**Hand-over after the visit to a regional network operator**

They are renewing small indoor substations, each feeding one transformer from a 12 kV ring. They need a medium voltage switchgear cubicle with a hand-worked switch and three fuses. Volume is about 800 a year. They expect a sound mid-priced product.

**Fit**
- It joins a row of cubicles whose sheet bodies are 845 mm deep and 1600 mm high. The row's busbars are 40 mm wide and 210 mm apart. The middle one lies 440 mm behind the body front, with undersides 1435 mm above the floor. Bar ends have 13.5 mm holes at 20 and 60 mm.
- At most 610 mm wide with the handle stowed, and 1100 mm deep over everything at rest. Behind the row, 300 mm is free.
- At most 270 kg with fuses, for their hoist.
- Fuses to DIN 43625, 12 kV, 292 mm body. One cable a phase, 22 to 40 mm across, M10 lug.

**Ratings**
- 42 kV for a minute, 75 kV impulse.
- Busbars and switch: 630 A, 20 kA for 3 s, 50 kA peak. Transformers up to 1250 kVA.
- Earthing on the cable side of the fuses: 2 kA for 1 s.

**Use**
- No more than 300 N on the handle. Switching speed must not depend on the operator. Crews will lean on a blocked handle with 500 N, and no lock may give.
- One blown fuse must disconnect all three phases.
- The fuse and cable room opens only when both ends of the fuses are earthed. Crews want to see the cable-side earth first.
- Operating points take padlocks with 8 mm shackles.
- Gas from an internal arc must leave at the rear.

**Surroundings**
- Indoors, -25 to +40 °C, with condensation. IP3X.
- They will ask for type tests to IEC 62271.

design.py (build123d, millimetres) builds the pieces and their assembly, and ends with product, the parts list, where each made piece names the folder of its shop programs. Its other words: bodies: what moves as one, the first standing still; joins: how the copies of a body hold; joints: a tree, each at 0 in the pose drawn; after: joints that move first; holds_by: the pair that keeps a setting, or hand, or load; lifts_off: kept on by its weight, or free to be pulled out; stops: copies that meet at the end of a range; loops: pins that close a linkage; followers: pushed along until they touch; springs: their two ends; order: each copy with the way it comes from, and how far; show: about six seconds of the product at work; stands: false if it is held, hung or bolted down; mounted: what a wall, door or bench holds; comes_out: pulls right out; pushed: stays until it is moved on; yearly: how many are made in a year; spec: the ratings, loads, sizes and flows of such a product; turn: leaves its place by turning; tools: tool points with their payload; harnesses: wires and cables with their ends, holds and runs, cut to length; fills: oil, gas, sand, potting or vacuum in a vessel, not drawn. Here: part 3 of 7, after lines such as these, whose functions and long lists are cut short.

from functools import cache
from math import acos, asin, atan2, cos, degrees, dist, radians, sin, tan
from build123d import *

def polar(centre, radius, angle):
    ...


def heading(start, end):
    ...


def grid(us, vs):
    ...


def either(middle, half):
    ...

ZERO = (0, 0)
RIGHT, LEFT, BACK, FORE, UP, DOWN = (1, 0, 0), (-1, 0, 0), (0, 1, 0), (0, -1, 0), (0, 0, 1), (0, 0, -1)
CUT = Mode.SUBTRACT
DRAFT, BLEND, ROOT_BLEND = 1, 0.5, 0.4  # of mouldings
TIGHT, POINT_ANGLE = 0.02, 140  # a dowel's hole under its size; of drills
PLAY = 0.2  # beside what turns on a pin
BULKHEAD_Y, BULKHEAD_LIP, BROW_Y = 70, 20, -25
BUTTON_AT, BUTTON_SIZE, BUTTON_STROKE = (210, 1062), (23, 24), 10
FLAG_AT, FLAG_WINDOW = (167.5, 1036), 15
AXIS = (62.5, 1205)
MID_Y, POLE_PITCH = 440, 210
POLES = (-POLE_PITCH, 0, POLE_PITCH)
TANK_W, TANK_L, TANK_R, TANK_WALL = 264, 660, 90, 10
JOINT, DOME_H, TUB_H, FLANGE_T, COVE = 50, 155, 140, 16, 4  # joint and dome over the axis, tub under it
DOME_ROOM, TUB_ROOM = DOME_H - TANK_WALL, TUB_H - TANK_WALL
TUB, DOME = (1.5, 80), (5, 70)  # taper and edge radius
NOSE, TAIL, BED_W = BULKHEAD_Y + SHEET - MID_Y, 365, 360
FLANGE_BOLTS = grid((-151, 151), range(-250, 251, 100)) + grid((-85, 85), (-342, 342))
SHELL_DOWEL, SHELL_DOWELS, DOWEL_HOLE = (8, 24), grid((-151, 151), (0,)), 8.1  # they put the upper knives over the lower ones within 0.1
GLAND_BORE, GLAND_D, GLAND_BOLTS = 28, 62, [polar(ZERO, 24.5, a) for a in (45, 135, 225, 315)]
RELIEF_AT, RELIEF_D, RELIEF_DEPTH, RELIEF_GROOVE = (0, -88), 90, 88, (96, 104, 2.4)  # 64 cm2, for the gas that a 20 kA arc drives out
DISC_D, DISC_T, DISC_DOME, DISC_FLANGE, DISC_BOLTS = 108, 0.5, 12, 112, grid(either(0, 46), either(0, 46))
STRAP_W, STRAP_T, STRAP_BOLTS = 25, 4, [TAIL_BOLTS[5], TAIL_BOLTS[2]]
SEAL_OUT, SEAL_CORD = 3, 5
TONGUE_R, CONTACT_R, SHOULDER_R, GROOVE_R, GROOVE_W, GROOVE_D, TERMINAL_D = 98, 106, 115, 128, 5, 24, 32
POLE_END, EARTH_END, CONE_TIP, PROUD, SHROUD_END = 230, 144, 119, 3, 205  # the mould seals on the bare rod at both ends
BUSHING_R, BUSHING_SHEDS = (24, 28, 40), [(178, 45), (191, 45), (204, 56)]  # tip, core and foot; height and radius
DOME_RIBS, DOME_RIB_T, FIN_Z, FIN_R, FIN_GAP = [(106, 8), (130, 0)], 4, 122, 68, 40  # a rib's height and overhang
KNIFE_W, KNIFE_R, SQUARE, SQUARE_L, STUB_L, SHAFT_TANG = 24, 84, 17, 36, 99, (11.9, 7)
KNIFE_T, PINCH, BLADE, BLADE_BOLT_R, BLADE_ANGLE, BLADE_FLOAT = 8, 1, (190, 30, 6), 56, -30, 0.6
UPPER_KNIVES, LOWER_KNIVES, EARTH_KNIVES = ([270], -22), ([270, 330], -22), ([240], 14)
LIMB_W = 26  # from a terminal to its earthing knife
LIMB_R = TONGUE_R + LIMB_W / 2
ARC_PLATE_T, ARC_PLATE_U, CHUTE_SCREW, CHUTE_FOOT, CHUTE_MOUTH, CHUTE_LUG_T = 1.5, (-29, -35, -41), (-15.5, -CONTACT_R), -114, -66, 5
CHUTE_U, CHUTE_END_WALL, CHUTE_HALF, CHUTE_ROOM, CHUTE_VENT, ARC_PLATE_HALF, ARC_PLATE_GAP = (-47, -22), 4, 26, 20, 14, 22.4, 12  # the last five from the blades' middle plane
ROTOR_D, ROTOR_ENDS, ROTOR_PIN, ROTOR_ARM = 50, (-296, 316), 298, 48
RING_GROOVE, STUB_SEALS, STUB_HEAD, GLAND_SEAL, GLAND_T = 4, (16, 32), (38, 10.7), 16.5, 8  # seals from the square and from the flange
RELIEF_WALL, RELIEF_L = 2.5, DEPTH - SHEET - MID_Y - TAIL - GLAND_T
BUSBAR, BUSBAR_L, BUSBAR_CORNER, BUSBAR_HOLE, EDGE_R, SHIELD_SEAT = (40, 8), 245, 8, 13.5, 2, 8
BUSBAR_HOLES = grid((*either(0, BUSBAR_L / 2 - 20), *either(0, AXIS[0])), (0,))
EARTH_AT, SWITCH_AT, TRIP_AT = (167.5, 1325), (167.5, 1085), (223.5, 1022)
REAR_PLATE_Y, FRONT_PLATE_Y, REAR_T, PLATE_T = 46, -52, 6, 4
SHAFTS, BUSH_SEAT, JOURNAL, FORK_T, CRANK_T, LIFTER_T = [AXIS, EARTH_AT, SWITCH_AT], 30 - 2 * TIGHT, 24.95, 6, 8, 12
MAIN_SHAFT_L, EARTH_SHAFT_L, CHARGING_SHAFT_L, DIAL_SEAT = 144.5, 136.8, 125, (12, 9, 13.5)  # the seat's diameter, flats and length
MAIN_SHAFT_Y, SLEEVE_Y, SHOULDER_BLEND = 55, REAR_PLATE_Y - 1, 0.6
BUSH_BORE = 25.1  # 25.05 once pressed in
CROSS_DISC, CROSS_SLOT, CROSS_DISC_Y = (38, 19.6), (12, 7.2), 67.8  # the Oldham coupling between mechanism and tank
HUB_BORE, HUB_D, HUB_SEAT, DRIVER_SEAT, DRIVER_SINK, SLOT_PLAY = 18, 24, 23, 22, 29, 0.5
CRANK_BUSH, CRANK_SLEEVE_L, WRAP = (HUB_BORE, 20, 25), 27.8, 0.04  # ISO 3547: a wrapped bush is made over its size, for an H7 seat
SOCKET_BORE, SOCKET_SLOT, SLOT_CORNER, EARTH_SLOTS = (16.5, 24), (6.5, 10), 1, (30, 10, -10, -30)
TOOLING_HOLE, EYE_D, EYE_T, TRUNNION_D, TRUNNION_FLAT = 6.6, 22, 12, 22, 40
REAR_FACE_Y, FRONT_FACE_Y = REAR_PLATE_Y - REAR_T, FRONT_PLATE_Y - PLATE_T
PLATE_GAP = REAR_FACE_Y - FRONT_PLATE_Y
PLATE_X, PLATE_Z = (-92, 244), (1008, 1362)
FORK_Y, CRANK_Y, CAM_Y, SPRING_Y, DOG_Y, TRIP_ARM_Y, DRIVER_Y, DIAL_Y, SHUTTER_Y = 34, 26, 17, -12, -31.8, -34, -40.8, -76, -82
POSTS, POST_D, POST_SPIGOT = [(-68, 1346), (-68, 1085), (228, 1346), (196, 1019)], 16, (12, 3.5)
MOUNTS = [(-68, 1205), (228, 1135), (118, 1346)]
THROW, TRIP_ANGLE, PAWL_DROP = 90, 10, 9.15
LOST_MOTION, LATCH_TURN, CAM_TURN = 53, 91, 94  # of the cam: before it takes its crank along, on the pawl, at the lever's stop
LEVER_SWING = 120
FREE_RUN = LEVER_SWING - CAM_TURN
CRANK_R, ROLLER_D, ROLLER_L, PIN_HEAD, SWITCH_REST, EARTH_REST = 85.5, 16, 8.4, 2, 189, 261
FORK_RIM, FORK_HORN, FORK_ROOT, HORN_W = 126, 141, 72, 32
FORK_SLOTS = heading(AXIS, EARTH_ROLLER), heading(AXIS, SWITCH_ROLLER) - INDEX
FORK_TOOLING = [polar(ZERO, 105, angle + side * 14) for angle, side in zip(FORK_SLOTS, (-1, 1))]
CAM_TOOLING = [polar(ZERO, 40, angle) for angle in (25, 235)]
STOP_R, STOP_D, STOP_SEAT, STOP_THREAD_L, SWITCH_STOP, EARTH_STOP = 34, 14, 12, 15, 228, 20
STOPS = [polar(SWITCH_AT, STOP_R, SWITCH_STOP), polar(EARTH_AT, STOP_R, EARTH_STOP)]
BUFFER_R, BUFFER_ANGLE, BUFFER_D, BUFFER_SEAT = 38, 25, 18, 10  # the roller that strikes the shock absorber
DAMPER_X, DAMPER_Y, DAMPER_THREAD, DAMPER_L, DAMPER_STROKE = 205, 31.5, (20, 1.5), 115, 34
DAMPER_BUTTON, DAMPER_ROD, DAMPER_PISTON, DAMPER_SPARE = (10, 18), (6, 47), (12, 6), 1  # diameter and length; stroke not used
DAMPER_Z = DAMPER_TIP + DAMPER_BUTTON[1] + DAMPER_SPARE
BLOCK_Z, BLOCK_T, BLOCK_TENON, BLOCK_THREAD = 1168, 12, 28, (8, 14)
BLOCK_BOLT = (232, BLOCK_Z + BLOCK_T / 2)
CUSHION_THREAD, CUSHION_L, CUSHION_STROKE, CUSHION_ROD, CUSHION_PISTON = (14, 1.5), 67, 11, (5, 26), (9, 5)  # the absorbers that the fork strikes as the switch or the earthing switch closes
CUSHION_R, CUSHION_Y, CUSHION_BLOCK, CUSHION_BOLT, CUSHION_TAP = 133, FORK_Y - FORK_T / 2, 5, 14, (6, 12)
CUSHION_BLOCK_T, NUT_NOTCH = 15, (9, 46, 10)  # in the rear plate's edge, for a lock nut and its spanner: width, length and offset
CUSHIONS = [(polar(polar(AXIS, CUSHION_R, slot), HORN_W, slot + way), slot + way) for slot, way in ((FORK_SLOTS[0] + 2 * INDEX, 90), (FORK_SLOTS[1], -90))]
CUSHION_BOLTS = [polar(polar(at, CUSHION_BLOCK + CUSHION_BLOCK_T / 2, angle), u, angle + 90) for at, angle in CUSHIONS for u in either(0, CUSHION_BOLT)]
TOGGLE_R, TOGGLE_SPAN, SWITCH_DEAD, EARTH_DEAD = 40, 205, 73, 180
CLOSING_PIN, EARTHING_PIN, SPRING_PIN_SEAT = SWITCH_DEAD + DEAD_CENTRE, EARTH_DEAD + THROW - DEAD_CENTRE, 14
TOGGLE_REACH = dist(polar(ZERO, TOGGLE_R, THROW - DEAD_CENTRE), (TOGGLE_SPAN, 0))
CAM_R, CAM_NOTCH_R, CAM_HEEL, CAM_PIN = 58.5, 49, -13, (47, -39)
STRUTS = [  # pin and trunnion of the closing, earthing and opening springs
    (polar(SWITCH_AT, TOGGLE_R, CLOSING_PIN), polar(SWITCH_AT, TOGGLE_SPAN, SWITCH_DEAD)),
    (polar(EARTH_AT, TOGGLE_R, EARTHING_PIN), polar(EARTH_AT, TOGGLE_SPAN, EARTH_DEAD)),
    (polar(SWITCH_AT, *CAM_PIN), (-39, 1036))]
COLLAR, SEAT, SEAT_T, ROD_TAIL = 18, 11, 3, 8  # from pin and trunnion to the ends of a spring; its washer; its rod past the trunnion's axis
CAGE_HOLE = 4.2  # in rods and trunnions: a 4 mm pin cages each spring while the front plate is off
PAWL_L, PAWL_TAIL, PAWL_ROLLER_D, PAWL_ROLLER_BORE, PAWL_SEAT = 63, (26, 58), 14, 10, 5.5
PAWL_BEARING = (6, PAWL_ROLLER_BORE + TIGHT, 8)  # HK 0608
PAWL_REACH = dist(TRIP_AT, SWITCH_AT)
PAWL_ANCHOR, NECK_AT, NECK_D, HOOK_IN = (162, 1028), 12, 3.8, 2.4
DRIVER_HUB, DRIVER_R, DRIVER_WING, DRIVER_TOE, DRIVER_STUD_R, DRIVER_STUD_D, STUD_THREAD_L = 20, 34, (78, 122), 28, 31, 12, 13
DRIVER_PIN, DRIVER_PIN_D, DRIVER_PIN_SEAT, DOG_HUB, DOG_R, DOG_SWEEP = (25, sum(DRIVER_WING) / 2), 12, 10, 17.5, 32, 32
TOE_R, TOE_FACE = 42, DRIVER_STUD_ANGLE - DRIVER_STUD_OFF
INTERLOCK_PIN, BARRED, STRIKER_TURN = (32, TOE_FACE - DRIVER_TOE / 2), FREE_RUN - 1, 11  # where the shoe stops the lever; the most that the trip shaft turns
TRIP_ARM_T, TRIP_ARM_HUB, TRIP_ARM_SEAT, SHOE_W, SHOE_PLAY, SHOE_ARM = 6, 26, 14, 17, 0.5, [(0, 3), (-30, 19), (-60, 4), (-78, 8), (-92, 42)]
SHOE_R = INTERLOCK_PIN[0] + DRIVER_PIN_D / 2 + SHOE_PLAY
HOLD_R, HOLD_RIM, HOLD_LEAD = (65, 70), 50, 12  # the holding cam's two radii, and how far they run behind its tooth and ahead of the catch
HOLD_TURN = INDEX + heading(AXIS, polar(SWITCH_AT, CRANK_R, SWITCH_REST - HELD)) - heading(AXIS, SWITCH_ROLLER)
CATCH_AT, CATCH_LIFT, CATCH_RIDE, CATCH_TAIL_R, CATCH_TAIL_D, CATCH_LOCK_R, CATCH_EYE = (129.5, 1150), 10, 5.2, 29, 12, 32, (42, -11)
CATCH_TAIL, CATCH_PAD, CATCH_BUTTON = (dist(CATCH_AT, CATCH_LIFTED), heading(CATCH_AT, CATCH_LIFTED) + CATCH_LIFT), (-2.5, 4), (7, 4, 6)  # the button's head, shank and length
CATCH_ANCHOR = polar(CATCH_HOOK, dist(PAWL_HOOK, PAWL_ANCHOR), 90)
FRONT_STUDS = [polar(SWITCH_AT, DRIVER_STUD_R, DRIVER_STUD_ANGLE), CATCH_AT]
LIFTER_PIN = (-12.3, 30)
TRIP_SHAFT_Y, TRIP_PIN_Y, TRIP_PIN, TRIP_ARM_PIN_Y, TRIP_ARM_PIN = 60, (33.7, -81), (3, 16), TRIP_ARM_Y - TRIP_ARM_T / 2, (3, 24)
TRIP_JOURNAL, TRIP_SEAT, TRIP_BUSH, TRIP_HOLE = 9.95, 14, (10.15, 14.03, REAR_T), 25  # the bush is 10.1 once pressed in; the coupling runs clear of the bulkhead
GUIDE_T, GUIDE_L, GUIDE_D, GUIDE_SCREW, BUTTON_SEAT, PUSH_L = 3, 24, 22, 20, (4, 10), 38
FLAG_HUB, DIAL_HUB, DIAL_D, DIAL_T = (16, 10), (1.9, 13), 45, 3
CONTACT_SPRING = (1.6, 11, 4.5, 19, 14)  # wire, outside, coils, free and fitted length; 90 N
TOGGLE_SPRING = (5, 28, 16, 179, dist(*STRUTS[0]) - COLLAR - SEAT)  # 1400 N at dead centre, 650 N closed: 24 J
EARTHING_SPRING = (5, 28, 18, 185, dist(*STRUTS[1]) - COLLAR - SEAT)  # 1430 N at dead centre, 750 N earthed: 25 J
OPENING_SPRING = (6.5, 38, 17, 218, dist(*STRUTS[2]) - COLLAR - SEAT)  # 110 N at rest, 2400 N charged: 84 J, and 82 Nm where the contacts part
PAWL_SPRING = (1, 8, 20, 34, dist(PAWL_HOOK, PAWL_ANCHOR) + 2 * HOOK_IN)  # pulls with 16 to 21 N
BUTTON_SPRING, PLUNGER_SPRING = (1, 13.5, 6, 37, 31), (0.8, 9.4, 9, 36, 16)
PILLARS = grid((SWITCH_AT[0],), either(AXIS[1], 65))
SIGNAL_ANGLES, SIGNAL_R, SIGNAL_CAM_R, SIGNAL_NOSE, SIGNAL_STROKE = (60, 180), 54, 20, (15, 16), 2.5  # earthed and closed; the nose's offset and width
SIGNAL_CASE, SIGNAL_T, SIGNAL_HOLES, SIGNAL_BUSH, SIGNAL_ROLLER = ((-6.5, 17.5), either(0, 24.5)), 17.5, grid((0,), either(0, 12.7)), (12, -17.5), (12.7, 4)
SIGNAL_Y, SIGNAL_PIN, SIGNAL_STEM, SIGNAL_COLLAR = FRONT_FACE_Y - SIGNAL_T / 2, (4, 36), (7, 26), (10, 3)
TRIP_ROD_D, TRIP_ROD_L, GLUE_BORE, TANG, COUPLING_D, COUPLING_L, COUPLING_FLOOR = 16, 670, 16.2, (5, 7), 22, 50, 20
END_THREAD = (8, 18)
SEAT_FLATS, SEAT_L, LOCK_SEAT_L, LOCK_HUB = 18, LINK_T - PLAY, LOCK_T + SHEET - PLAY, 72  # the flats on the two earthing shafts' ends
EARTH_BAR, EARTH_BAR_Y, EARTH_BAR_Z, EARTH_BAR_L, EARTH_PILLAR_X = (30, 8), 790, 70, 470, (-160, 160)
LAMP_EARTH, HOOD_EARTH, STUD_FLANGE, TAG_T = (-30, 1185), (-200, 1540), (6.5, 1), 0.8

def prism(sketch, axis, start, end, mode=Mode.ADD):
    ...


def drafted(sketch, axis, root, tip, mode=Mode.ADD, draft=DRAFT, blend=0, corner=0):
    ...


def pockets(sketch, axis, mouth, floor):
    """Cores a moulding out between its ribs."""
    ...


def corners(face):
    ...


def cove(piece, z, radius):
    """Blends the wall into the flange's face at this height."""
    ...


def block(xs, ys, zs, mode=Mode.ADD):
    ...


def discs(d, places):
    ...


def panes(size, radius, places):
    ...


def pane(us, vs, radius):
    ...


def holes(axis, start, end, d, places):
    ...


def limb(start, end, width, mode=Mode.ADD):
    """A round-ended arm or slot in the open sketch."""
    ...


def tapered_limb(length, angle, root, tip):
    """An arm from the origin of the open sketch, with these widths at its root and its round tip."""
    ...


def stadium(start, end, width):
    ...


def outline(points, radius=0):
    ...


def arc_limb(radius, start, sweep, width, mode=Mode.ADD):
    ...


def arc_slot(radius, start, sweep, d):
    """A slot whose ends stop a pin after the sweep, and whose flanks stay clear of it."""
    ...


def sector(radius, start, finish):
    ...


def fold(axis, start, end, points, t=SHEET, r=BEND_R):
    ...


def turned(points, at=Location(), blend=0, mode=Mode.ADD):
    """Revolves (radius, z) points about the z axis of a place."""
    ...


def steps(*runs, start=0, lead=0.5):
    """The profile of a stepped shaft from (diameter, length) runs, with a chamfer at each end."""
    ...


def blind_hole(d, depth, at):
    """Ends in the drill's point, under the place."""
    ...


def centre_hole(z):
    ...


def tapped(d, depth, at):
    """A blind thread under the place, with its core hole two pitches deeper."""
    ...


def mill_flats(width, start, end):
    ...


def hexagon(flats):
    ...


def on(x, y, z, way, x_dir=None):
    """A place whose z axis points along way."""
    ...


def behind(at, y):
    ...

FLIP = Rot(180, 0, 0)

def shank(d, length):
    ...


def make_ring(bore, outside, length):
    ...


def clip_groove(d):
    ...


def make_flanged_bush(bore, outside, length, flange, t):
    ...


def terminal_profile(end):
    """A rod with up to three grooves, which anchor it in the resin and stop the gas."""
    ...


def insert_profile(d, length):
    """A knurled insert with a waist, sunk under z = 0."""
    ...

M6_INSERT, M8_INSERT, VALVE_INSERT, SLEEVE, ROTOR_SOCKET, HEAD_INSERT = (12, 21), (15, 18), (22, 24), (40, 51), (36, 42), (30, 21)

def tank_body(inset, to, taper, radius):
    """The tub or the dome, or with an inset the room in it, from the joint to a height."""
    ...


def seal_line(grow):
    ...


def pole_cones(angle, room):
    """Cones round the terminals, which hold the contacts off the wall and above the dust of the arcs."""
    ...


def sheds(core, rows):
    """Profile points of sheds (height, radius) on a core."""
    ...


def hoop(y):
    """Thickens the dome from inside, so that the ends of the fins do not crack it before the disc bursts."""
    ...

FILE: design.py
def make_upper_shell():
    (tip, core, foot), cap = BUSHING_R, POLE_END - PROUD
    post = [(0, DOME_ROOM), (foot + 1, DOME_ROOM), (foot - 1, DOME_H + 11), (core, DOME_H + 13), *sheds(core, BUSHING_SHEDS), (tip, cap), (0, cap)]
    with BuildPart() as shell:
        add(tank_body(0, DOME_H, *DOME))
        prism(panes((324, 720), 60, [ZERO]), "z", JOINT, JOINT + FLANGE_T)
        cove(shell, JOINT + FLANGE_T, COVE)
        for z, out in DOME_RIBS:  # creepage ribs round the dome
            prism(panes((TANK_W + 2 * out, TANK_L + 2 * out), TANK_R + out, [ZERO]), "z", z, z + DOME_RIB_T)
        for y in (*either(-POLE_PITCH / 2, FIN_GAP / 2), *either(POLE_PITCH / 2, FIN_GAP / 2)):  # fins between the poles
            turned([(0, -3.2), (FIN_R, -2), (FIN_R, 2), (0, 3.2)], behind((0, FIN_Z), y), blend=1.2)
        for y in POLES:
            turned(post, Pos(0, y, 0), blend=1.2)
        add(tank_body(TANK_WALL, DOME_ROOM, *DOME), mode=CUT)
        add([hoop(y) for y in either(0, POLE_PITCH / 2)])
        pole_cones(90, DOME_ROOM)
        holes("z", JOINT, JOINT + FLANGE_T, 9, FLANGE_BOLTS)
        (x, y), floor = SHELL_DOWELS[0], JOINT + SHELL_DOWEL[1] / 2 + 0.5
        prism(stadium((x - SLOT_PLAY, y), (x + SLOT_PLAY, y), DOWEL_HOLE), "z", JOINT, floor, CUT)
        holes("z", JOINT, floor, DOWEL_HOLE, SHELL_DOWELS[1:])
    return shell.part


def make_flange_seal():
    with BuildPart() as seal:
        path = seal_line(0.75).wire()  # the gas presses it to the outer wall of its groove
        with BuildSketch(Plane(path @ 0, z_dir=path % 0)):
            Circle(SEAL_CORD / 2)
        sweep(path=path)
    return seal.part


def terminal(end, thread):
    with BuildPart() as rod:
        turned(terminal_profile(end))
        block((-20, 20), (-20, KNIFE_T / 2), (TONGUE_R, SHOULDER_R), CUT)
        holes("y", 0, 20, 8, [(0, CONTACT_R)])
        tapped(thread, 2.25 * thread, Pos(0, 0, end))
    return rod.part


def make_pole_terminal():
    return terminal(POLE_END, 12)


def make_earth_terminal():
    return terminal(EARTH_END, 8)


def insert(size, d, depth, places=(ZERO,)):
    with BuildPart() as bush:
        turned(insert_profile(*size))
        for at in places:
            tapped(d, depth, Pos(*at))
    return bush.part


def make_m6_insert():
    return insert(M6_INSERT, 6, 15)


def make_m8_insert():
    return insert(M8_INSERT, 8, 12)


def make_valve_insert():
    with BuildPart() as bush:
        turned(insert_profile(*VALVE_INSERT))
        holes("z", -VALVE_INSERT[1], 0, 12, [ZERO])
    return bush.part


def make_shaft_sleeve():
    """Its mouth is coned, so that the shaft's O-rings go in whole."""
    with BuildPart() as sleeve:
        turned(insert_profile(*SLEEVE))
        turned([(0, 0), (13.5, 0), (12.5, -2.5), (12.5, -SLEEVE[1]), (0, -SLEEVE[1])], mode=CUT)
    return sleeve.part


def contact_blank(knives, toe):
    """A foot on the terminal, which lies at 270 degrees, with its toe along x, and knives at the given angles. The limb to an earthing knife carries the fault current."""
    wide, middle = SHOULDER_R - TONGUE_R, (SHOULDER_R + TONGUE_R) / 2
    with BuildPart() as plate:
        with BuildSketch() as face:
            with Locations((toe / 2, -middle)):
                Rectangle(abs(toe), wide)
            for angle in knives:
                limb(polar(ZERO, KNIFE_R, angle), polar(ZERO, SHOULDER_R - KNIFE_W / 2 if angle == 270 else LIMB_R, angle), KNIFE_W)
                if angle != 270:
                    arc_limb(LIMB_R, 270, angle - 270, LIMB_W)
                    with Locations((0, -SHOULDER_R)):  # the foot bears on the terminal's shoulder
                        Rectangle(2 * SHOULDER_R, LIMB_W, align=(Align.CENTER, Align.MAX), mode=CUT)
            fillet(corners(face), 4)
        extrude(amount=KNIFE_T / 2, both=True)
    return plate.part


def contact(knives, toe):
    """Its rounded edges lead the blades on and keep the field even."""
    with BuildPart() as plate:
        add(contact_blank(knives, toe))
        fillet(plate.faces().filter_by(Axis.Z).edges(), EDGE_R)
        holes("z", -KNIFE_T, KNIFE_T, 8.4, [(0, -CONTACT_R)])
        if 270 in knives:
            holes("z", -KNIFE_T, KNIFE_T, 4, [CHUTE_SCREW])
    return plate.part


def make_upper_contact():
    return contact(*UPPER_KNIVES)


def make_lower_contact():
    return contact(*LOWER_KNIVES)


def make_earth_contact():
    return contact(*EARTH_KNIVES)


def make_arc_chute(drilled=True):
    """Two cheeks hold the splitter plates by their edges, in tapering grooves. The plates stand in the gas, which leaves between them through the floor."""
    far, near = CHUTE_U
    wall, taper = near - CHUTE_END_WALL, 0.96
    with BuildPart() as chute:
        drafted(pane(CHUTE_U, either(0, CHUTE_HALF), 2), "y", CHUTE_FOOT, CHUTE_MOUTH)
        drafted(pane((near - 3, -9.5), (KNIFE_T / 2, KNIFE_T / 2 + CHUTE_LUG_T), 1), "y", CHUTE_FOOT, -TONGUE_R - 2, draft=0.55)
        drafted(pane((far - 6, near + 6), either(0, CHUTE_ROOM), 2), "y", CHUTE_MOUTH, -TONGUE_R, CUT)
        drafted(pane((far - 6, wall + 0.7), either(0, CHUTE_ROOM), 1.5), "y", CHUTE_MOUTH, -CONTACT_R, CUT)
        drafted(pane((far + 2.5, wall - 0.5), either(0, CHUTE_VENT), 1), "y", -CONTACT_R, CHUTE_FOOT, CUT)
        for u in ARC_PLATE_U:
            drafted(panes((ARC_PLATE_T + taper, 2 * ARC_PLATE_HALF + taper), 0.45, [(u, 0)]), "y", CHUTE_MOUTH, -CONTACT_R, CUT, 0.55)
        if drilled:
            holes("z", 0, 10, 4.5, [CHUTE_SCREW])
    return chute.part


def make_arc_plate():
    """The blades pass between its legs, whose iron draws the arc into the vee and splits it."""
    half = [(CHUTE_FOOT + 2, CHUTE_VENT - 2.5), (-CONTACT_R, CHUTE_VENT - 2.5), (-CONTACT_R, ARC_PLATE_HALF), (CHUTE_MOUTH - 4, ARC_PLATE_HALF), (CHUTE_MOUTH - 4, ARC_PLATE_GAP), (-92, ARC_PLATE_GAP)]
    with BuildPart() as plate:
        prism(outline([(u, -v) for u, v in half] + [(-100, 0)] + half[::-1], 1.5), "x", *either(0, ARC_PLATE_T / 2))
    return plate.part


def make_rotor():
    """Along z, with its blades along x."""
    rear, fore = ROTOR_ENDS
    with BuildPart() as rotor:
        turned(steps((ROTOR_D, fore - rear), start=rear, lead=2))
        for z in POLES:
            for tip in either(0, ROTOR_ARM):
                drafted(panes((53.5, 39.5), 9, [(0, z)]), "x", 0, tip)
        for z in either(0, POLE_PITCH / 2):  # barriers between the phases
            turned([(0, z - 5), (85, z - 2), (85, z + 2), (0, z + 5)], blend=1.5)
        prism(panes((BLADE[1] + 0.4, KNIFE_T + 2 * BLADE[2] + BLADE_FLOAT), 0.3, grid((0,), POLES)), "x", -ROTOR_ARM, ROTOR_ARM, CUT)
        turned(insert_profile(*ROTOR_SOCKET), Pos(0, 0, fore), mode=CUT)
        holes("z", rear, rear + 26, 23.2, [ZERO])
        holes("y", -ROTOR_D, ROTOR_D, 6.5, [(0, ROTOR_PIN)])
    return rotor.part


def make_rotor_socket():
    with BuildPart() as socket:
        turned(insert_profile(*ROTOR_SOCKET))
        holes("z", -ROTOR_SOCKET[1], 0, SQUARE + 0.5, [ZERO])
        block(either(0, SQUARE / 2), either(0, SQUARE / 2), (-ROTOR_SOCKET[1], 0), CUT)
        holes("y", -ROTOR_D, ROTOR_D, 6.1, [(0, ROTOR_PIN - ROTOR_ENDS[1])])
    return socket.part


def make_blade(rounded=True):
    """Its rounded edges find the knives wherever the pair floats in the rotor."""
    with BuildPart() as blade:
        with BuildSketch():
            SlotOverall(*BLADE[:2])
        extrude(amount=BLADE[2])
        if rounded:
            fillet(blade.faces().filter_by(Axis.Z).edges(), EDGE_R)
        holes("z", 0, BLADE[2], 6.2, grid(either(0, BLADE_BOLT_R), (0,)))
    return blade.part


def make_blade_spacer():
    """Tapped: with the nut it locks the bolt to the rear blade, and so sets the spring."""
    return make_ring(6, 12, KNIFE_T - PINCH)


def spring(wire, outside, coils, free, fitted):
    return make_ring(outside - 2 * wire, outside, fitted)


def make_contact_spring():
    return spring(*CONTACT_SPRING)


def stub_blank():
    (inner, outer), groove = STUB_SEALS, (20.2, RING_GROOVE)
    with BuildPart() as shaft:
        turned(steps((22, SQUARE_L), (JOURNAL, inner - RING_GROOVE / 2), groove, (JOURNAL, outer - inner - RING_GROOVE), groove,
                     (JOURNAL, STUB_L - STUB_HEAD[1] - SQUARE_L - outer - RING_GROOVE / 2), STUB_HEAD, lead=1))
    return shaft.part


def make_stub_shaft():
    """From the square in the rotor, through two seals, to the tang on its head."""
    with BuildPart() as shaft:
        add(stub_blank())
        with BuildSketch():
            Circle(15)
            Rectangle(SQUARE - 0.05, SQUARE - 0.05, mode=CUT)
        extrude(amount=SQUARE_L, mode=CUT)
        for side in (-1, 1):
            block((side * SHAFT_TANG[0] / 2, side * 20), (-20, 20), (STUB_L - SHAFT_TANG[1], STUB_L), CUT)
        holes("y", -20, 20, 6 - TIGHT, [(0, SQUARE_L / 2)])
    return shaft.part


def make_rear_gland():
    """Closes the tail and carries the rotor's pivot."""
    body, root = GLAND_BORE - 0.1, GLAND_BORE - 4.8
    with BuildPart() as gland:
        turned(steps((19.95, 24), (body, 50), (root, RING_GROOVE), (body, GLAND_SEAL - RING_GROOVE / 2), (GLAND_D, GLAND_T), start=-92.5, lead=1))
        holes("z", 0, GLAND_T, 6.6, GLAND_BOLTS)
    return gland.part


def make_bursting_disc():
    """A scored dome with a flat rim."""
    rim, edge = DISC_D / 2, RELIEF_D / 2 - 1
    with BuildPart() as disc:
        with BuildSketch(Plane.XZ):
            with BuildLine():
                Polyline((edge, 0), (rim, 0), (rim, DISC_T), (edge, DISC_T))
                for z in (0, DISC_T):
                    TangentArc((0, DISC_DOME + z), (edge, z), tangent=(1, 0))
                Line((0, DISC_DOME), (0, DISC_DOME + DISC_T))
            make_face()
        revolve(axis=Axis.Z)
    return disc.part


def make_disc_flange():
    """Clamps the bursting disc on its O-ring."""
    with BuildPart() as flange:
        prism(panes((DISC_FLANGE, DISC_FLANGE), 10, [ZERO]), "z", 0, GLAND_T)
        holes("z", 0, GLAND_T, RELIEF_D, [ZERO])
        holes("z", 0, GLAND_T, 6.6, DISC_BOLTS)
    return flange.part


def make_relief_duct():
    """Leads the gas from the disc to the rear flap, which it throws open."""
    return make_ring(RELIEF_D, RELIEF_D + 2 * RELIEF_WALL, RELIEF_L)


def make_gland_strap():
    """Earths gland and disc flange at the earth link. The origin lies on the rotor's axis, on their outer faces."""
    link, bolt = -EARTH_END, EARTH_BAR_Y - MID_Y - TAIL - GLAND_T
    run = [(link + 40, 0), (STRAP_BOLTS[0][0] - 30, STRAP_BOLTS[0][1]), *STRAP_BOLTS]
    with BuildPart() as strap:
        fold("z", *either(0, STRAP_W / 2), [(run[0][0], STRAP_T), (link, STRAP_T), (link, bolt - 15)], STRAP_T, STRAP_T)
        with BuildSketch(Plane.XZ):
            for start, finish in zip(run, run[1:]):
                limb(start, finish, STRAP_W)
        extrude(amount=-STRAP_T)
        holes("y", 0, STRAP_T, 6.6, STRAP_BOLTS)
        holes("x", link, link + STRAP_T, 11, [(bolt, 0)])
    return strap.part


def make_filling_valve():
    with BuildPart() as valve:
        turned(steps((12, 12), (14, 19), start=-12, lead=1))
        prism(hexagon(19), "z", 0, 8)
    return valve.part


def make_busbar():
    """Both ends have the drilling of a 40 bar end, for the links to the next cubicles; one hole takes the switch's terminal."""
    with BuildPart() as bar:
        prism(panes(BUSBAR, EDGE_R, [(0, BUSBAR[1] / 2)]), "x", -BUSBAR_L, BUSBAR_L)
        prism(panes((BUSBAR_L, BUSBAR[0]), BUSBAR_CORNER, [ZERO]), "z", 0, BUSBAR[1], Mode.INTERSECT)
        holes("z", 0, BUSBAR[1], BUSBAR_HOLE, BUSBAR_HOLES)
    return bar.part


def make_busbar_shield():
    """Leaves room for washer and socket at the bar's outer hole."""
    with BuildPart() as shield:
        prism(discs(48, [ZERO]), "z", 0, 24)
        fillet(shield.edges().sort_by(Axis.Z)[-1], 8)
        fillet(shield.edges().sort_by(Axis.Z)[0], 4)
        holes("z", 0, 24, 13, [ZERO])
        holes("z", SHIELD_SEAT, 24, 30, [ZERO])
    return shield.part


# ======================================================================== mechanism
# Its pieces are drawn as seen from the front, from their rear face at z = 0.

def mechanism_plate(t, more_holes):
    with BuildPart() as plate:
        prism(pane(PLATE_X, PLATE_Z, 6), "z", 0, t)
        for d, places in [(BUSH_SEAT, SHAFTS), (TRIP_SEAT, [TRIP_AT]), (12, [anchor for _, anchor in STRUTS]), (POST_SPIGOT[0], POSTS),
                          (60, [(10, 1120), (10, 1275)]), *more_holes]:
            holes("z", 0, t, d, places)
    return plate.part


def guide_screws():
    return grid(BUTTON_AT[:1], either(BUTTON_AT[1], GUIDE_SCREW))


def signal_screws():
    return [polar(polar(AXIS, SIGNAL_R, angle), v, angle + 90) for angle in SIGNAL_ANGLES for _, v in SIGNAL_HOLES]


def make_rear_plate():
    """The opening stroke's shock absorber lies in a slot, and its block bears on the upper edge of a window; the other two have notches for their nuts."""
    with BuildPart() as plate:
        add(mechanism_plate(REAR_T, [(12, MOUNTS), (STOP_SEAT, STOPS), (6 - TIGHT, [PAWL_ANCHOR]), (8.5, [BLOCK_BOLT]), (6.6, CUSHION_BOLTS)]))
        with BuildSketch():
            add(pane(either(DAMPER_X, 6), (DAMPER_Z - 3, DAMPER_Z + DAMPER_L + 3), 3))
            add(pane(either(DAMPER_X, BLOCK_TENON / 2 + 2), (BLOCK_Z - 10, BLOCK_Z + BLOCK_T), 2))
            for (at, angle), outward in zip(CUSHIONS, (-90, 90)):
                with Locations(polar(polar(at, CUSHION_BLOCK + CUSHION_BLOCK_T + NUT_NOTCH[0] / 2 - SLOT_PLAY, angle), NUT_NOTCH[2], angle + outward)):
                    RectangleRounded(*NUT_NOTCH[:2], 2, rotation=angle)
        extrude(amount=REAR_T, mode=CUT)
    return plate.part


def make_front_plate():
    return mechanism_plate(PLATE_T, [(20, MOUNTS), (STOP_SEAT, STOPS[1:] + FRONT_STUDS), (6 - TIGHT, [CATCH_ANCHOR]), (8, PILLARS), (10.2, [BUTTON_AT]), (4, [*guide_screws(), *signal_screws(), LAMP_EARTH])])


def make_plate_bush():
    return make_flanged_bush(BUSH_BORE, 30, 8, 36, 3)


def make_post():
    """Its spigots line the two plates up."""
    d, length = POST_SPIGOT
    with BuildPart() as post:
        turned(steps((d - 0.05, length), (POST_D, PLATE_GAP), (d - 0.05, length), start=-length))
        for at in (Pos(0, 0, -length) * FLIP, Pos(0, 0, PLATE_GAP + length)):
            tapped(8, 16, at)
    return post.part


def make_mount_spacer():
    with BuildPart() as spacer:
        turned(steps((18, BULKHEAD_Y - REAR_PLATE_Y), (12.03, REAR_T - 0.2)))
        holes("z", 0, 30, 8.5, [ZERO])
    return spacer.part


def pin(*runs):
    with BuildPart() as part:
        turned(steps(*runs))
    return part.part


def make_stop_stud():
    """Its nut draws the broad collar to the rear plate, so that the crank's blow cannot tilt it."""
    return pin((10, STOP_THREAD_L - 3), (7.7, 3.5), (STOP_SEAT - TIGHT, REAR_T - 0.5), (26, REAR_FACE_Y - CRANK_Y - 0.5), (STOP_D, CRANK_T))


def make_stop_post():
    """Held in both plates: it takes the whole force of the lever."""
    return pin((STOP_SEAT + 0.03, REAR_T), (STOP_D, PLATE_GAP - PLAY), (STOP_SEAT - 0.05, PLATE_T + 1))


def make_main_shaft():
    d, flats, length = DIAL_SEAT
    with BuildPart() as shaft:
        turned(steps((JOURNAL, 18.2), (28, 8.8), (32, 76.8), (JOURNAL, 27.2), (d, length)))
        mill_flats(SHAFT_TANG[0], 0, SHAFT_TANG[1])
        mill_flats(flats, MAIN_SHAFT_L - length, MAIN_SHAFT_L)
        tapped(4, 12, Pos(0, 0, MAIN_SHAFT_L))
        holes("x", -JOURNAL, JOURNAL, SIGNAL_PIN[0] - TIGHT, [(0, MAIN_SHAFT_Y - SIGNAL_Y)])
    return shaft.part


def make_cross_disc():
    """Slides on the crossed tangs of main shaft and stub shaft, whose axes may stand 1 mm apart."""
    (d, length), (wide, deep) = CROSS_DISC, CROSS_SLOT
    with BuildPart() as disc:
        turned(steps(CROSS_DISC))
        block(either(0, wide / 2), either(0, d), (0, deep), CUT)
        block(either(0, d), either(0, wide / 2), (length - deep, length), CUT)
    return disc.part


def make_fork(stock=0):
    """A slot for each crank. The rim between them bars the idle crank, and the two horns hold the open position."""
    earth, switch = FORK_SLOTS
    with BuildPart() as fork:
        with BuildSketch():
            add(sector(FORK_RIM, switch, earth))
            Circle(HORN_W + 1)
            Rectangle(FORK_HORN, HORN_W, rotation=earth, align=(Align.MIN, Align.MIN))
            Rectangle(FORK_HORN, HORN_W, rotation=switch, align=(Align.MIN, Align.MAX))
            Circle(FORK_HORN, mode=Mode.INTERSECT)
            for angle in (earth, switch):
                limb(polar(ZERO, FORK_ROOT, angle), polar(ZERO, FORK_HORN + 10, angle), ROLLER_D + 1 - 2 * stock, CUT)
            arc_limb(78, switch + 42, earth - switch - 84, 56, CUT)
            Circle(14.1, mode=CUT)
        extrude(amount=FORK_T)
        holes("z", 0, FORK_T, TOOLING_HOLE, FORK_TOOLING)
    return fork.part


def crank(bore, spring_angle, stop_angle):
    """The roller's arm lies along x; the stop stud runs in the arc."""
    spring_pin = polar(ZERO, TOGGLE_R, spring_angle)
    with BuildPart() as plate:
        with BuildSketch():
            Circle(38)
            limb(ZERO, (CRANK_R, 0), 24)
            limb(ZERO, spring_pin, 22)
            arc_slot(STOP_R, stop_angle, THROW, STOP_D)
        extrude(amount=CRANK_T)
        for d, at in ((bore, ZERO), (8, (CRANK_R, 0)), (SPRING_PIN_SEAT, spring_pin)):
            holes("z", 0, CRANK_T, d, [at])
    return plate.part


def make_switch_crank():
    lobe = polar(ZERO, BUFFER_R, BUFFER_ANGLE - SWITCH_REST)
    with BuildPart() as plate:
        add(crank(26.2, CLOSING_PIN - SWITCH_REST, SWITCH_STOP - SWITCH_REST))
        prism(discs(20, [lobe]), "z", 0, CRANK_T)
        holes("z", 0, CRANK_T, BUFFER_SEAT, [lobe])
    return plate.part


def make_earth_crank():
    return crank(28.2, EARTHING_PIN - EARTH_REST, EARTH_STOP - EARTH_REST)

def make_crank_sleeve(stock=0):
    """Reamed for its bush once the crank is welded on."""
    with BuildPart() as sleeve:
        turned(steps((JOURNAL, 8.2), (32, 10.8), (26, CRANK_SLEEVE_L - 19)))
        holes("z", 0, CRANK_SLEEVE_L, CRANK_BUSH[1] - 2 * stock, [ZERO])
    return sleeve.part


def lever_socket(end, angles):
    """A bore for the lever's nose and slots for its cross pin."""
    blind_hole(*SOCKET_BORE, Pos(0, 0, end))
    slot = pane(either(0, SOCKET_SLOT[0] / 2), (end - SOCKET_SLOT[1], end + 5), SLOT_CORNER)
    for angle in angles:
        extrude(Rot(0, 0, angle) * (Plane.XZ * slot), amount=JOURNAL, both=True, mode=CUT)


def make_charging_shaft():
    """Its shoulders are blended, so that the quench does not crack them."""
    profile = steps((HUB_BORE - 0.05, SLEEVE_Y - DRIVER_Y + 1), (DRIVER_SEAT - 0.05, CRANK_T), (JOURNAL, 30.2))
    with BuildPart() as shaft:
        with BuildSketch(Plane.XZ) as section:
            Polygon(*profile, align=None)
            fillet([section.vertices().sort_by_distance(min(a, b))[0] for a, b in zip(profile[1:], profile[2:-1]) if a[1] == b[1]], SHOULDER_BLEND)
        revolve(axis=Axis.Z)
        lever_socket(CHARGING_SHAFT_L, [0])
    return shaft.part


def make_earth_shaft():
    """Its wide slots let the spring run ahead of the hand."""
    with BuildPart() as shaft:
        turned(steps((JOURNAL, 20), (28, 18.8), (32, 66.8), (JOURNAL, 31.2)))
        mill_flats(SEAT_FLATS, 0, SEAT_L)
        tapped(*END_THREAD, FLIP)
        lever_socket(EARTH_SHAFT_L, EARTH_SLOTS)
    return shaft.part


def make_cam():
    """Charges the opening spring and takes the crank over centre. The notch's wall is an arc about the pawl's pivot, so that its 1400 N neither draw the pawl in nor push it out."""
    pivot = polar(ZERO, PAWL_REACH, heading(SWITCH_AT, TRIP_AT) + LATCH_TURN)
    with BuildSketch() as notch:
        Polygon((CAM_HEEL, CAM_NOTCH_R), (CAM_R / 2, CAM_NOTCH_R), (CAM_R / 2, CAM_R + 10), (CAM_HEEL, CAM_R + 10), align=None)
        add(discs(2 * PAWL_L - PAWL_ROLLER_D, [pivot]), mode=CUT)
        fillet(notch.vertices().group_by(Axis.Y)[0], 3.5)
    with BuildPart() as cam:
        with BuildSketch():
            Circle(CAM_R)
            add(notch.sketch, mode=CUT)
            arc_slot(TOGGLE_R, CLOSING_PIN, LOST_MOTION, 16)
        extrude(amount=CRANK_T)
        for d, places in ((HUB_SEAT, [ZERO]), (SPRING_PIN_SEAT, [polar(ZERO, *CAM_PIN)]), (TOOLING_HOLE, CAM_TOOLING)):
            holes("z", 0, CRANK_T, d, places)
    return cam.part


def make_cam_hub(stock=0):
    """Carries cam and dog, and runs free on the charging shaft."""
    with BuildPart() as hub:
        turned(steps((HUB_SEAT - 0.05, CRANK_T), (HUB_D, CAM_Y - CRANK_T - DOG_Y), (HUB_SEAT - 0.05, DOG_Y - DRIVER_Y - PLAY)))
        holes("z", 0, CAM_Y - DRIVER_Y, HUB_BORE - 2 * stock, [ZERO])
    return hub.part


def make_cam_dog():
    """The driver's pin pushes it forward only."""
    face = DRIVER_PIN[1] - FREE_RUN - degrees(asin(DRIVER_PIN_D / 2 / DRIVER_PIN[0]))
    with BuildPart() as dog:
        with BuildSketch() as side:
            Circle(DOG_HUB)
            add(sector(DOG_R, face - DOG_SWEEP, face))
            fillet(corners(side), 2)
            Circle((HUB_SEAT + PLAY) / 2, mode=CUT)
        extrude(amount=CRANK_T)
    return dog.part


def make_driver():
    """Its wing carries the pin, lifts the catch as the lever comes home, and ends the forward swing on the stud; its toe carries the interlock pin and ends the swing back."""
    with BuildPart() as driver:
        with BuildSketch() as side:
            Circle(DRIVER_HUB)
            add([sector(DRIVER_R, *DRIVER_WING), sector(TOE_R, TOE_FACE - DRIVER_TOE, TOE_FACE)])
            fillet(corners(side), 1)
        extrude(amount=CRANK_T)
        with Locations(FLIP):  # welded to the shaft in this chamfer, and dressed flush
            CounterSinkHole(DRIVER_SEAT / 2, DRIVER_SINK / 2, counter_sink_angle=90)
        holes("z", 0, CRANK_T, DRIVER_PIN_SEAT, [polar(ZERO, *DRIVER_PIN), polar(ZERO, *INTERLOCK_PIN)])
    return driver.part


def make_driver_pin():
    return pin((DRIVER_PIN_D, DOG_Y - DRIVER_Y), (DRIVER_PIN_SEAT - 0.05, CRANK_T - 1))


def make_interlock_pin():
    return pin((DRIVER_PIN_D, TRIP_ARM_Y - DRIVER_Y), (DRIVER_PIN_SEAT - 0.05, CRANK_T - 1))


def make_holding_cam():
    """On the main shaft: its tooth waits on the catch with the blades 30 mm from the knives, and its rim keeps the catch up while the switch is closed."""
    low, high = HOLD_R
    with BuildPart() as cam:
        with BuildSketch() as side:
            Circle(26)
            add([sector(low, -HOLD_TURN, HOLD_LEAD), sector(high, -HOLD_TURN - HOLD_RIM, -HOLD_TURN)])
            fillet(corners(side), BLEND)
            Circle(16.1, mode=CUT)
        extrude(amount=CRANK_T)
    return cam.part


CATCH_BUTTON_PLACE = Rot(0, 0, CATCH_TAIL[1]) * on(CATCH_TAIL[0], CATCH_PAD[1], CRANK_T / 2, BACK)


def make_catch():
    """Drawn dropped. Its nose holds the holding cam, the driver lifts it by its tail, and its hook bars the driver while the switch is closed."""
    nose_x, nose_z = AXIS[0] + HOLD_R[0] - CATCH_AT[0], AXIS[1] - CATCH_AT[1]
    aside = asin(CATCH_LOCK_R / dist(CATCH_AT, SWITCH_AT))
    lock = CATCH_LOCK_R / tan(aside)
    with BuildSketch() as hook:
        limb(ZERO, (45, 15), 14)
        limb((45, 15), (lock, 15), 14)
        add(pane((lock, lock + 13), (-2.7, 22), 1))
    with BuildPart() as catch:
        with BuildSketch() as side:
            Circle(13)
            limb(ZERO, (13, nose_z + 5), 12)
            add(pane((nose_x, 13), (nose_z, nose_z + 11), BLEND))
            tapered_limb(CATCH_TAIL[0] - 8, CATCH_TAIL[1], 14, 4)
            add(pane((12, CATCH_TAIL[0] + 5.5), CATCH_PAD, 2), rotation=CATCH_TAIL[1])
            add(hook.sketch, rotation=heading(CATCH_AT, SWITCH_AT) + degrees(aside) + CATCH_RIDE)
            fillet(side.vertices().sort_by_distance((13, -11))[0], 1.5)
        extrude(amount=CRANK_T)
        holes("z", 0, CRANK_T, DRIVER_STUD_D, [ZERO])
        holes("z", 0, CRANK_T, 6 - TIGHT, [polar(ZERO, *CATCH_EYE)])
        turned(steps((CATCH_BUTTON[1], 8), start=-8, lead=0), CATCH_BUTTON_PLACE, mode=CUT)
    return catch.part


def make_catch_button():
    """The driver's wing slides on its hardened dome."""
    (head, d, length), dome = CATCH_BUTTON, CATCH_TAIL_D / 2
    with BuildPart() as button:
        with Locations((0, 0, -CATCH_PAD[1])):
            Sphere(dome)
        prism(discs(head, [ZERO]), "z", 0, dome, Mode.INTERSECT)
        shank(d + TIGHT, length)
    return button.part


def front_stud(*runs):
    """Its nut draws its collar to the back of the front plate."""
    return pin((10, STUD_THREAD_L - 3), (7.7, 3.5), (STOP_SEAT - TIGHT, PLATE_T - 0.5), (20, DRIVER_Y - CRANK_T - PLAY - FRONT_PLATE_Y), *runs)


def make_driver_stud():
    return front_stud((DRIVER_STUD_D, CRANK_T))


def make_catch_stud():
    return front_stud((DRIVER_STUD_D - 0.1, CRANK_T + 2 * PLAY), clip_groove(9), (DRIVER_STUD_D - 0.1, 2.5))


def make_roller():
    return make_ring(10, ROLLER_D, ROLLER_L)


def roller_pin(head, journal, seat):
    return pin((head, PIN_HEAD), (journal - 0.05, ROLLER_L + 2 * PLAY), (seat + 0.03, CRANK_T))


def make_roller_pin():
    return roller_pin(14, 10, 8)


def make_buffer_roller():
    return make_ring(12, BUFFER_D, ROLLER_L)


def make_buffer_pin():
    return roller_pin(16, 12, BUFFER_SEAT)


def make_damper_block():
    """Its tenon takes the blow into the rear plate; the origin lies on the absorber's axis."""
    half, face, bolt = BLOCK_TENON / 2, REAR_FACE_Y - DAMPER_Y, BLOCK_BOLT[0] - DAMPER_X
    with BuildPart() as holder:
        with BuildSketch():
            RectangleRounded(BLOCK_TENON, BLOCK_TENON, 1.5)
            add(pane((0, bolt + 9), (-half, face), 1.5))
        extrude(amount=BLOCK_T)
        holes("z", 0, BLOCK_T, DAMPER_THREAD[0], [ZERO])
        tapped(*BLOCK_THREAD, on(bolt, face, BLOCK_T / 2, BACK))
    return holder.part


def absorber(d, length, rod, piston, stroke):
    floor = rod[1] + piston[1]
    with BuildPart() as body:
        turned(steps((d, length), lead=1))
        mill_flats(round(0.85 * d), length - 8, length)
        holes("z", 0, floor, rod[0], [ZERO])
        holes("z", rod[1] - stroke - DAMPER_SPARE, floor, piston[0], [ZERO])
    return body.part


def make_damper():
    """Takes up the 55 J that the opening spring has left. It meets the crank once the contacts have parted, and so brakes the rotor before the fork's slot would stop it."""
    return absorber(DAMPER_THREAD[0], DAMPER_L, DAMPER_ROD, DAMPER_PISTON, DAMPER_STROKE)


def make_damper_rod():
    return pin(DAMPER_BUTTON, DAMPER_ROD, DAMPER_PISTON)


def make_closing_damper():
    """Takes up the 9 J that the closing spring has left when the blades are in."""
    return absorber(CUSHION_THREAD[0], CUSHION_L, CUSHION_ROD, CUSHION_PISTON, CUSHION_STROKE)


def make_closing_damper_rod():
    return pin(CUSHION_ROD, CUSHION_PISTON)


def make_closing_block():
    """The origin lies on the absorber's axis."""
    face = REAR_FACE_Y - CUSHION_Y
    with BuildPart() as holder:
        prism(pane(either(0, CUSHION_BOLT + 7), (-11, face), 1.5), "z", 0, CUSHION_BLOCK_T)
        holes("z", 0, CUSHION_BLOCK_T, CUSHION_THREAD[0], [ZERO])
        for x in either(0, CUSHION_BOLT):
            tapped(*CUSHION_TAP, on(x, face, CUSHION_BLOCK_T / 2, BACK))
    return holder.part


def spring_pin(level):
    """Welded from behind in its chamfer and dressed flush, since the spring's overhang would rock a pressed pin loose."""
    seat, bevel = SPRING_PIN_SEAT - 0.05, 3
    with BuildPart() as part:
        add(pin((seat, CRANK_T), (16, level - CRANK_T - SPRING_Y - EYE_T / 2 - PLAY), (11.9, EYE_T + 2 * PLAY), clip_groove(9), (11.9, 2.5)))
        turned([(seat / 2 - bevel, 0), (seat / 2 + 1, 0), (seat / 2 + 1, bevel + 1)], mode=CUT)
    return part.part


def make_toggle_pin():
    return spring_pin(CRANK_Y)


def make_cam_pin():
    return spring_pin(CAM_Y)


def spring_rod(span, collar, guide, fitted):
    """From its eye, through the spring, into the trunnion, with a caging hole for each strut that it is fitted as."""
    with BuildPart() as rod:
        turned(steps((EYE_D, 25), (collar, 4), guide, (11.9, span + ROD_TAIL - COLLAR - guide[1]), start=-EYE_D / 2, lead=0))
        fillet(rod.edges().sort_by(Axis.Z)[0], 10)
        chamfer(rod.edges().sort_by(Axis.Z)[-1], 1)
        centre_hole(span + ROD_TAIL)
        mill_flats(EYE_T, -EYE_D / 2, COLLAR - 4)
        holes("y", -EYE_T, EYE_T, 12, [ZERO])
        holes("x", -EYE_T, EYE_T, CAGE_HOLE, [(0, dist(*strut)) for strut in fitted])
    return rod.part


def make_toggle_rod():
    return spring_rod(TOGGLE_REACH, 28, (16.5, 130), STRUTS[:2])


def make_opening_rod():
    return spring_rod(dist(*STRUTS[2]), 36, (24, 143), STRUTS[2:])


def make_toggle_spring():
    return spring(*TOGGLE_SPRING)


def make_earthing_spring():
    return spring(*EARTHING_SPRING)


def make_opening_spring():
    return spring(*OPENING_SPRING)


def make_trunnion():
    """The origin lies on the cross hole, which runs along x. Earthed, its caging hole lines up with the rod's."""
    with BuildPart() as trunnion:
        turned(steps((11.95, 5), (TRUNNION_D, PLATE_GAP - 2 * PLAY), (11.95, 5), start=SPRING_Y - REAR_FACE_Y + PLAY - 5))
        block((SEAT - SEAT_T, 12), (-12, 12), either(0, TRUNNION_FLAT / 2), CUT)
        holes("x", -12, 12, 12, [ZERO])
        holes("y", -12, 12, CAGE_HOLE, [ZERO])
    return trunnion.part


def arm(t, hub, ends, bore, eye):
    """A flat lever: a hub, and a round-ended arm with an eye for each (place, width)."""
    with BuildPart() as lever:
        with BuildSketch():
            Circle(hub / 2)
            for at, width in ends:
                limb(ZERO, at, width)
            add(bore, mode=CUT)
        extrude(amount=t)
        holes("z", 0, t, eye, [at for at, _ in ends])
    return lever.part


def make_pawl():
    """The roller's arm lies along x, with a slim tip that the crank passes when latched; the spring pulls on the tail."""
    tail = polar(ZERO, *PAWL_TAIL)
    with BuildPart() as pawl:
        add(arm(CRANK_T, 21, [((PAWL_L, 0), 13), (tail, 14)], discs(10, [ZERO]), PAWL_SEAT))
        prism(pane((5.5, 38), either(0, 9), 2), "z", 0, CRANK_T)
        holes("z", 0, CRANK_T, 6 - TIGHT, [tail])
    return pawl.part


def make_pawl_pin():
    """The needles run on it."""
    return pin((11, PIN_HEAD), (PAWL_BEARING[0], ROLLER_L + 2 * PLAY), (PAWL_SEAT + 0.03, CRANK_T))


def make_anchor_pin(neck=NECK_AT):
    return pin((6, neck - 1), (NECK_D, 2), (6, 3))


def make_pawl_roller():
    """It runs on needles: 1.6 Nm on the trip shaft roll it out of the loaded notch, that is 50 N on the button or 7 of the 10.7 degrees that a striker gives."""
    return make_ring(PAWL_ROLLER_BORE, PAWL_ROLLER_D, ROLLER_L)


def make_pawl_spring():
    """Its loops lie in the necks of two pins."""
    wire, outside, *_, fitted = PAWL_SPRING
    with BuildPart() as coil:
        for width, inset, mode in ((outside - 0.1, 0, Mode.ADD), (outside - 2 * wire + 0.1, wire / 2, CUT)):
            prism(stadium((0, inset + width / 2), (0, fitted - inset - width / 2), width), "y", *either(0, wire / 2), mode)
        add(Pos(0, 0, outside - wire) * make_ring(outside - 2 * wire, outside, fitted - 2 * (outside - wire)))
    return coil.part


def make_trip_shaft():
    """Stout under the trip arm, which takes 3.5 kN when it bars the lever."""
    with BuildPart() as shaft:
        turned(steps((TRIP_JOURNAL, 12.75), clip_groove(8), (TRIP_JOURNAL, 28.4), (16, 51.8), (TRIP_ARM_SEAT - 0.05, 17), (TRIP_JOURNAL, 38), start=-TRIP_SHAFT_Y))
        centre_hole(shaft.part.bounding_box().max.Z)
        mill_flats(TANG[0], -TRIP_SHAFT_Y, TANG[1] - TRIP_SHAFT_Y)
        holes("x", -10, 10, TRIP_PIN[0] - TIGHT, [(0, -y) for y in (*TRIP_PIN_Y, TRIP_ARM_PIN_Y)])
    return shaft.part


def make_trip_bush():
    bore, outside, length = TRIP_BUSH
    with BuildPart() as bush:
        turned(steps((outside, length), lead=0.3))
        holes("z", 0, length, bore, [ZERO])
    return bush.part


def make_lifter():
    with BuildPart() as lifter:
        add(arm(LIFTER_T, 20, [(LIFTER_PIN, 12)], discs(10, [ZERO]), 6 - TIGHT))
        holes("x", -10, 10, TRIP_PIN[0], [(0, LIFTER_T / 2)])
    return lifter.part


def make_trip_arm():
    """The push rod works on its upright. Its shoe lies round the interlock pin's path; the shoe's end is an arc about the trip shaft, so that the lever cannot force it aside."""
    shaft, shaft_tripped = (polar(ZERO, PAWL_REACH, heading(TRIP_AT, SWITCH_AT) + turn) for turn in (0, STRIKER_TURN))
    radius, home = INTERLOCK_PIN
    with BuildSketch() as throat:
        Circle(dist(ZERO, polar(shaft, radius, home - BARRED)) + DRIVER_PIN_D / 2)
        add(discs(2 * SHOE_R, [shaft_tripped]), mode=Mode.INTERSECT)
    with BuildPart() as lever:
        with BuildSketch() as side:
            Circle(TRIP_ARM_HUB / 2)
            add(pane((-8.9, 5), (0, 50), 2))
            for start, finish in zip(SHOE_ARM, SHOE_ARM[1:]):
                limb(start, finish, SHOE_W)
            with Locations(shaft):
                add(sector(SHOE_R + 12, home - LEVER_SWING - 2, home - BARRED))
                Circle(SHOE_R, mode=CUT)
            add(throat.sketch, mode=CUT)
            fillet(side.vertices().sort_by_distance(SHOE_ARM[3])[0], 3)
            Circle(TRIP_ARM_SEAT / 2, mode=CUT)
        extrude(amount=TRIP_ARM_T)
        holes("x", *either(0, TRIP_ARM_HUB), TRIP_ARM_PIN[0], [(0, TRIP_ARM_T / 2)])
    return lever.part


def make_fuse_flag():
    u, v = FLAG_AT[0] - TRIP_AT[0], FLAG_AT[1] - TRIP_AT[1]
    with BuildPart() as flag:
        with BuildSketch(Plane.XY.offset(FLAG_HUB[1])):
            Circle(FLAG_HUB[0] / 2)
            limb(ZERO, (u, v - 5), 8)
            limb((u, v), (u - 1.5, v - 10), FLAG_WINDOW + 2)
        extrude(amount=2)
        drafted(discs(FLAG_HUB[0], [ZERO]), "z", FLAG_HUB[1], 0)
        drafted(discs(10.3, [ZERO]), "z", 0, FLAG_HUB[1] + 2, CUT, 0.6)
        holes("x", -10, 10, TRIP_PIN[0], [(0, FLAG_HUB[1] / 2)])
    return flag.part


def make_push_rod():
    """Its slim cone wedges the loaded pawl free, the steep one lifts it clear; its thin end is knurled for the button."""
    tip = PUSH_L + BUTTON_SEAT[1] - 1
    with BuildPart() as rod:
        turned([(0, -14), (3.8, -14), (6.7, -6), (12, -1.6), (12, 0), (4.95, 0), (4.95, PUSH_L), (2.04, PUSH_L), (2.04, tip - 0.5), (1.6, tip), (0, tip)])
    return rod.part


def make_button(drilled=True):
    """Its boss is pressed on the push rod; the spring bears on the ribs."""
    with BuildSketch() as hollows:
        Rectangle(*(s - 4 for s in BUTTON_SIZE))
        Circle(3.7, mode=CUT)
        for angle in (0, 90):
            Rectangle(BUTTON_SIZE[1], 1.1, rotation=angle, mode=CUT)
    with BuildPart() as button:
        drafted(panes(BUTTON_SIZE, 2, [ZERO]), "z", 0, 13)
        fillet(button.edges().group_by(Axis.Z)[-1], 1)
        pockets(hollows.sketch, "z", 0, 11)
        drafted(discs(BUTTON_SEAT[0] - 0.6, [ZERO]), "z", 0, BUTTON_SEAT[1], CUT)
        if drilled:
            blind_hole(*BUTTON_SEAT, FLIP)
    return button.part


def make_button_guide():
    with BuildPart() as guide:
        prism(stadium((0, -GUIDE_SCREW), (0, GUIDE_SCREW), 12), "z", 0, GUIDE_T)
        drafted(discs(GUIDE_D, [ZERO]), "z", 0, GUIDE_L, draft=0.6)
        drafted(discs(16, [ZERO]), "z", GUIDE_L, GUIDE_T, CUT)
        holes("z", 0, GUIDE_T, 10.2, [ZERO])
        holes("z", 0, GUIDE_T, 4.5, grid((0,), either(0, GUIDE_SCREW)))
    return guide.part


def make_button_spring():
    return spring(*BUTTON_SPRING)
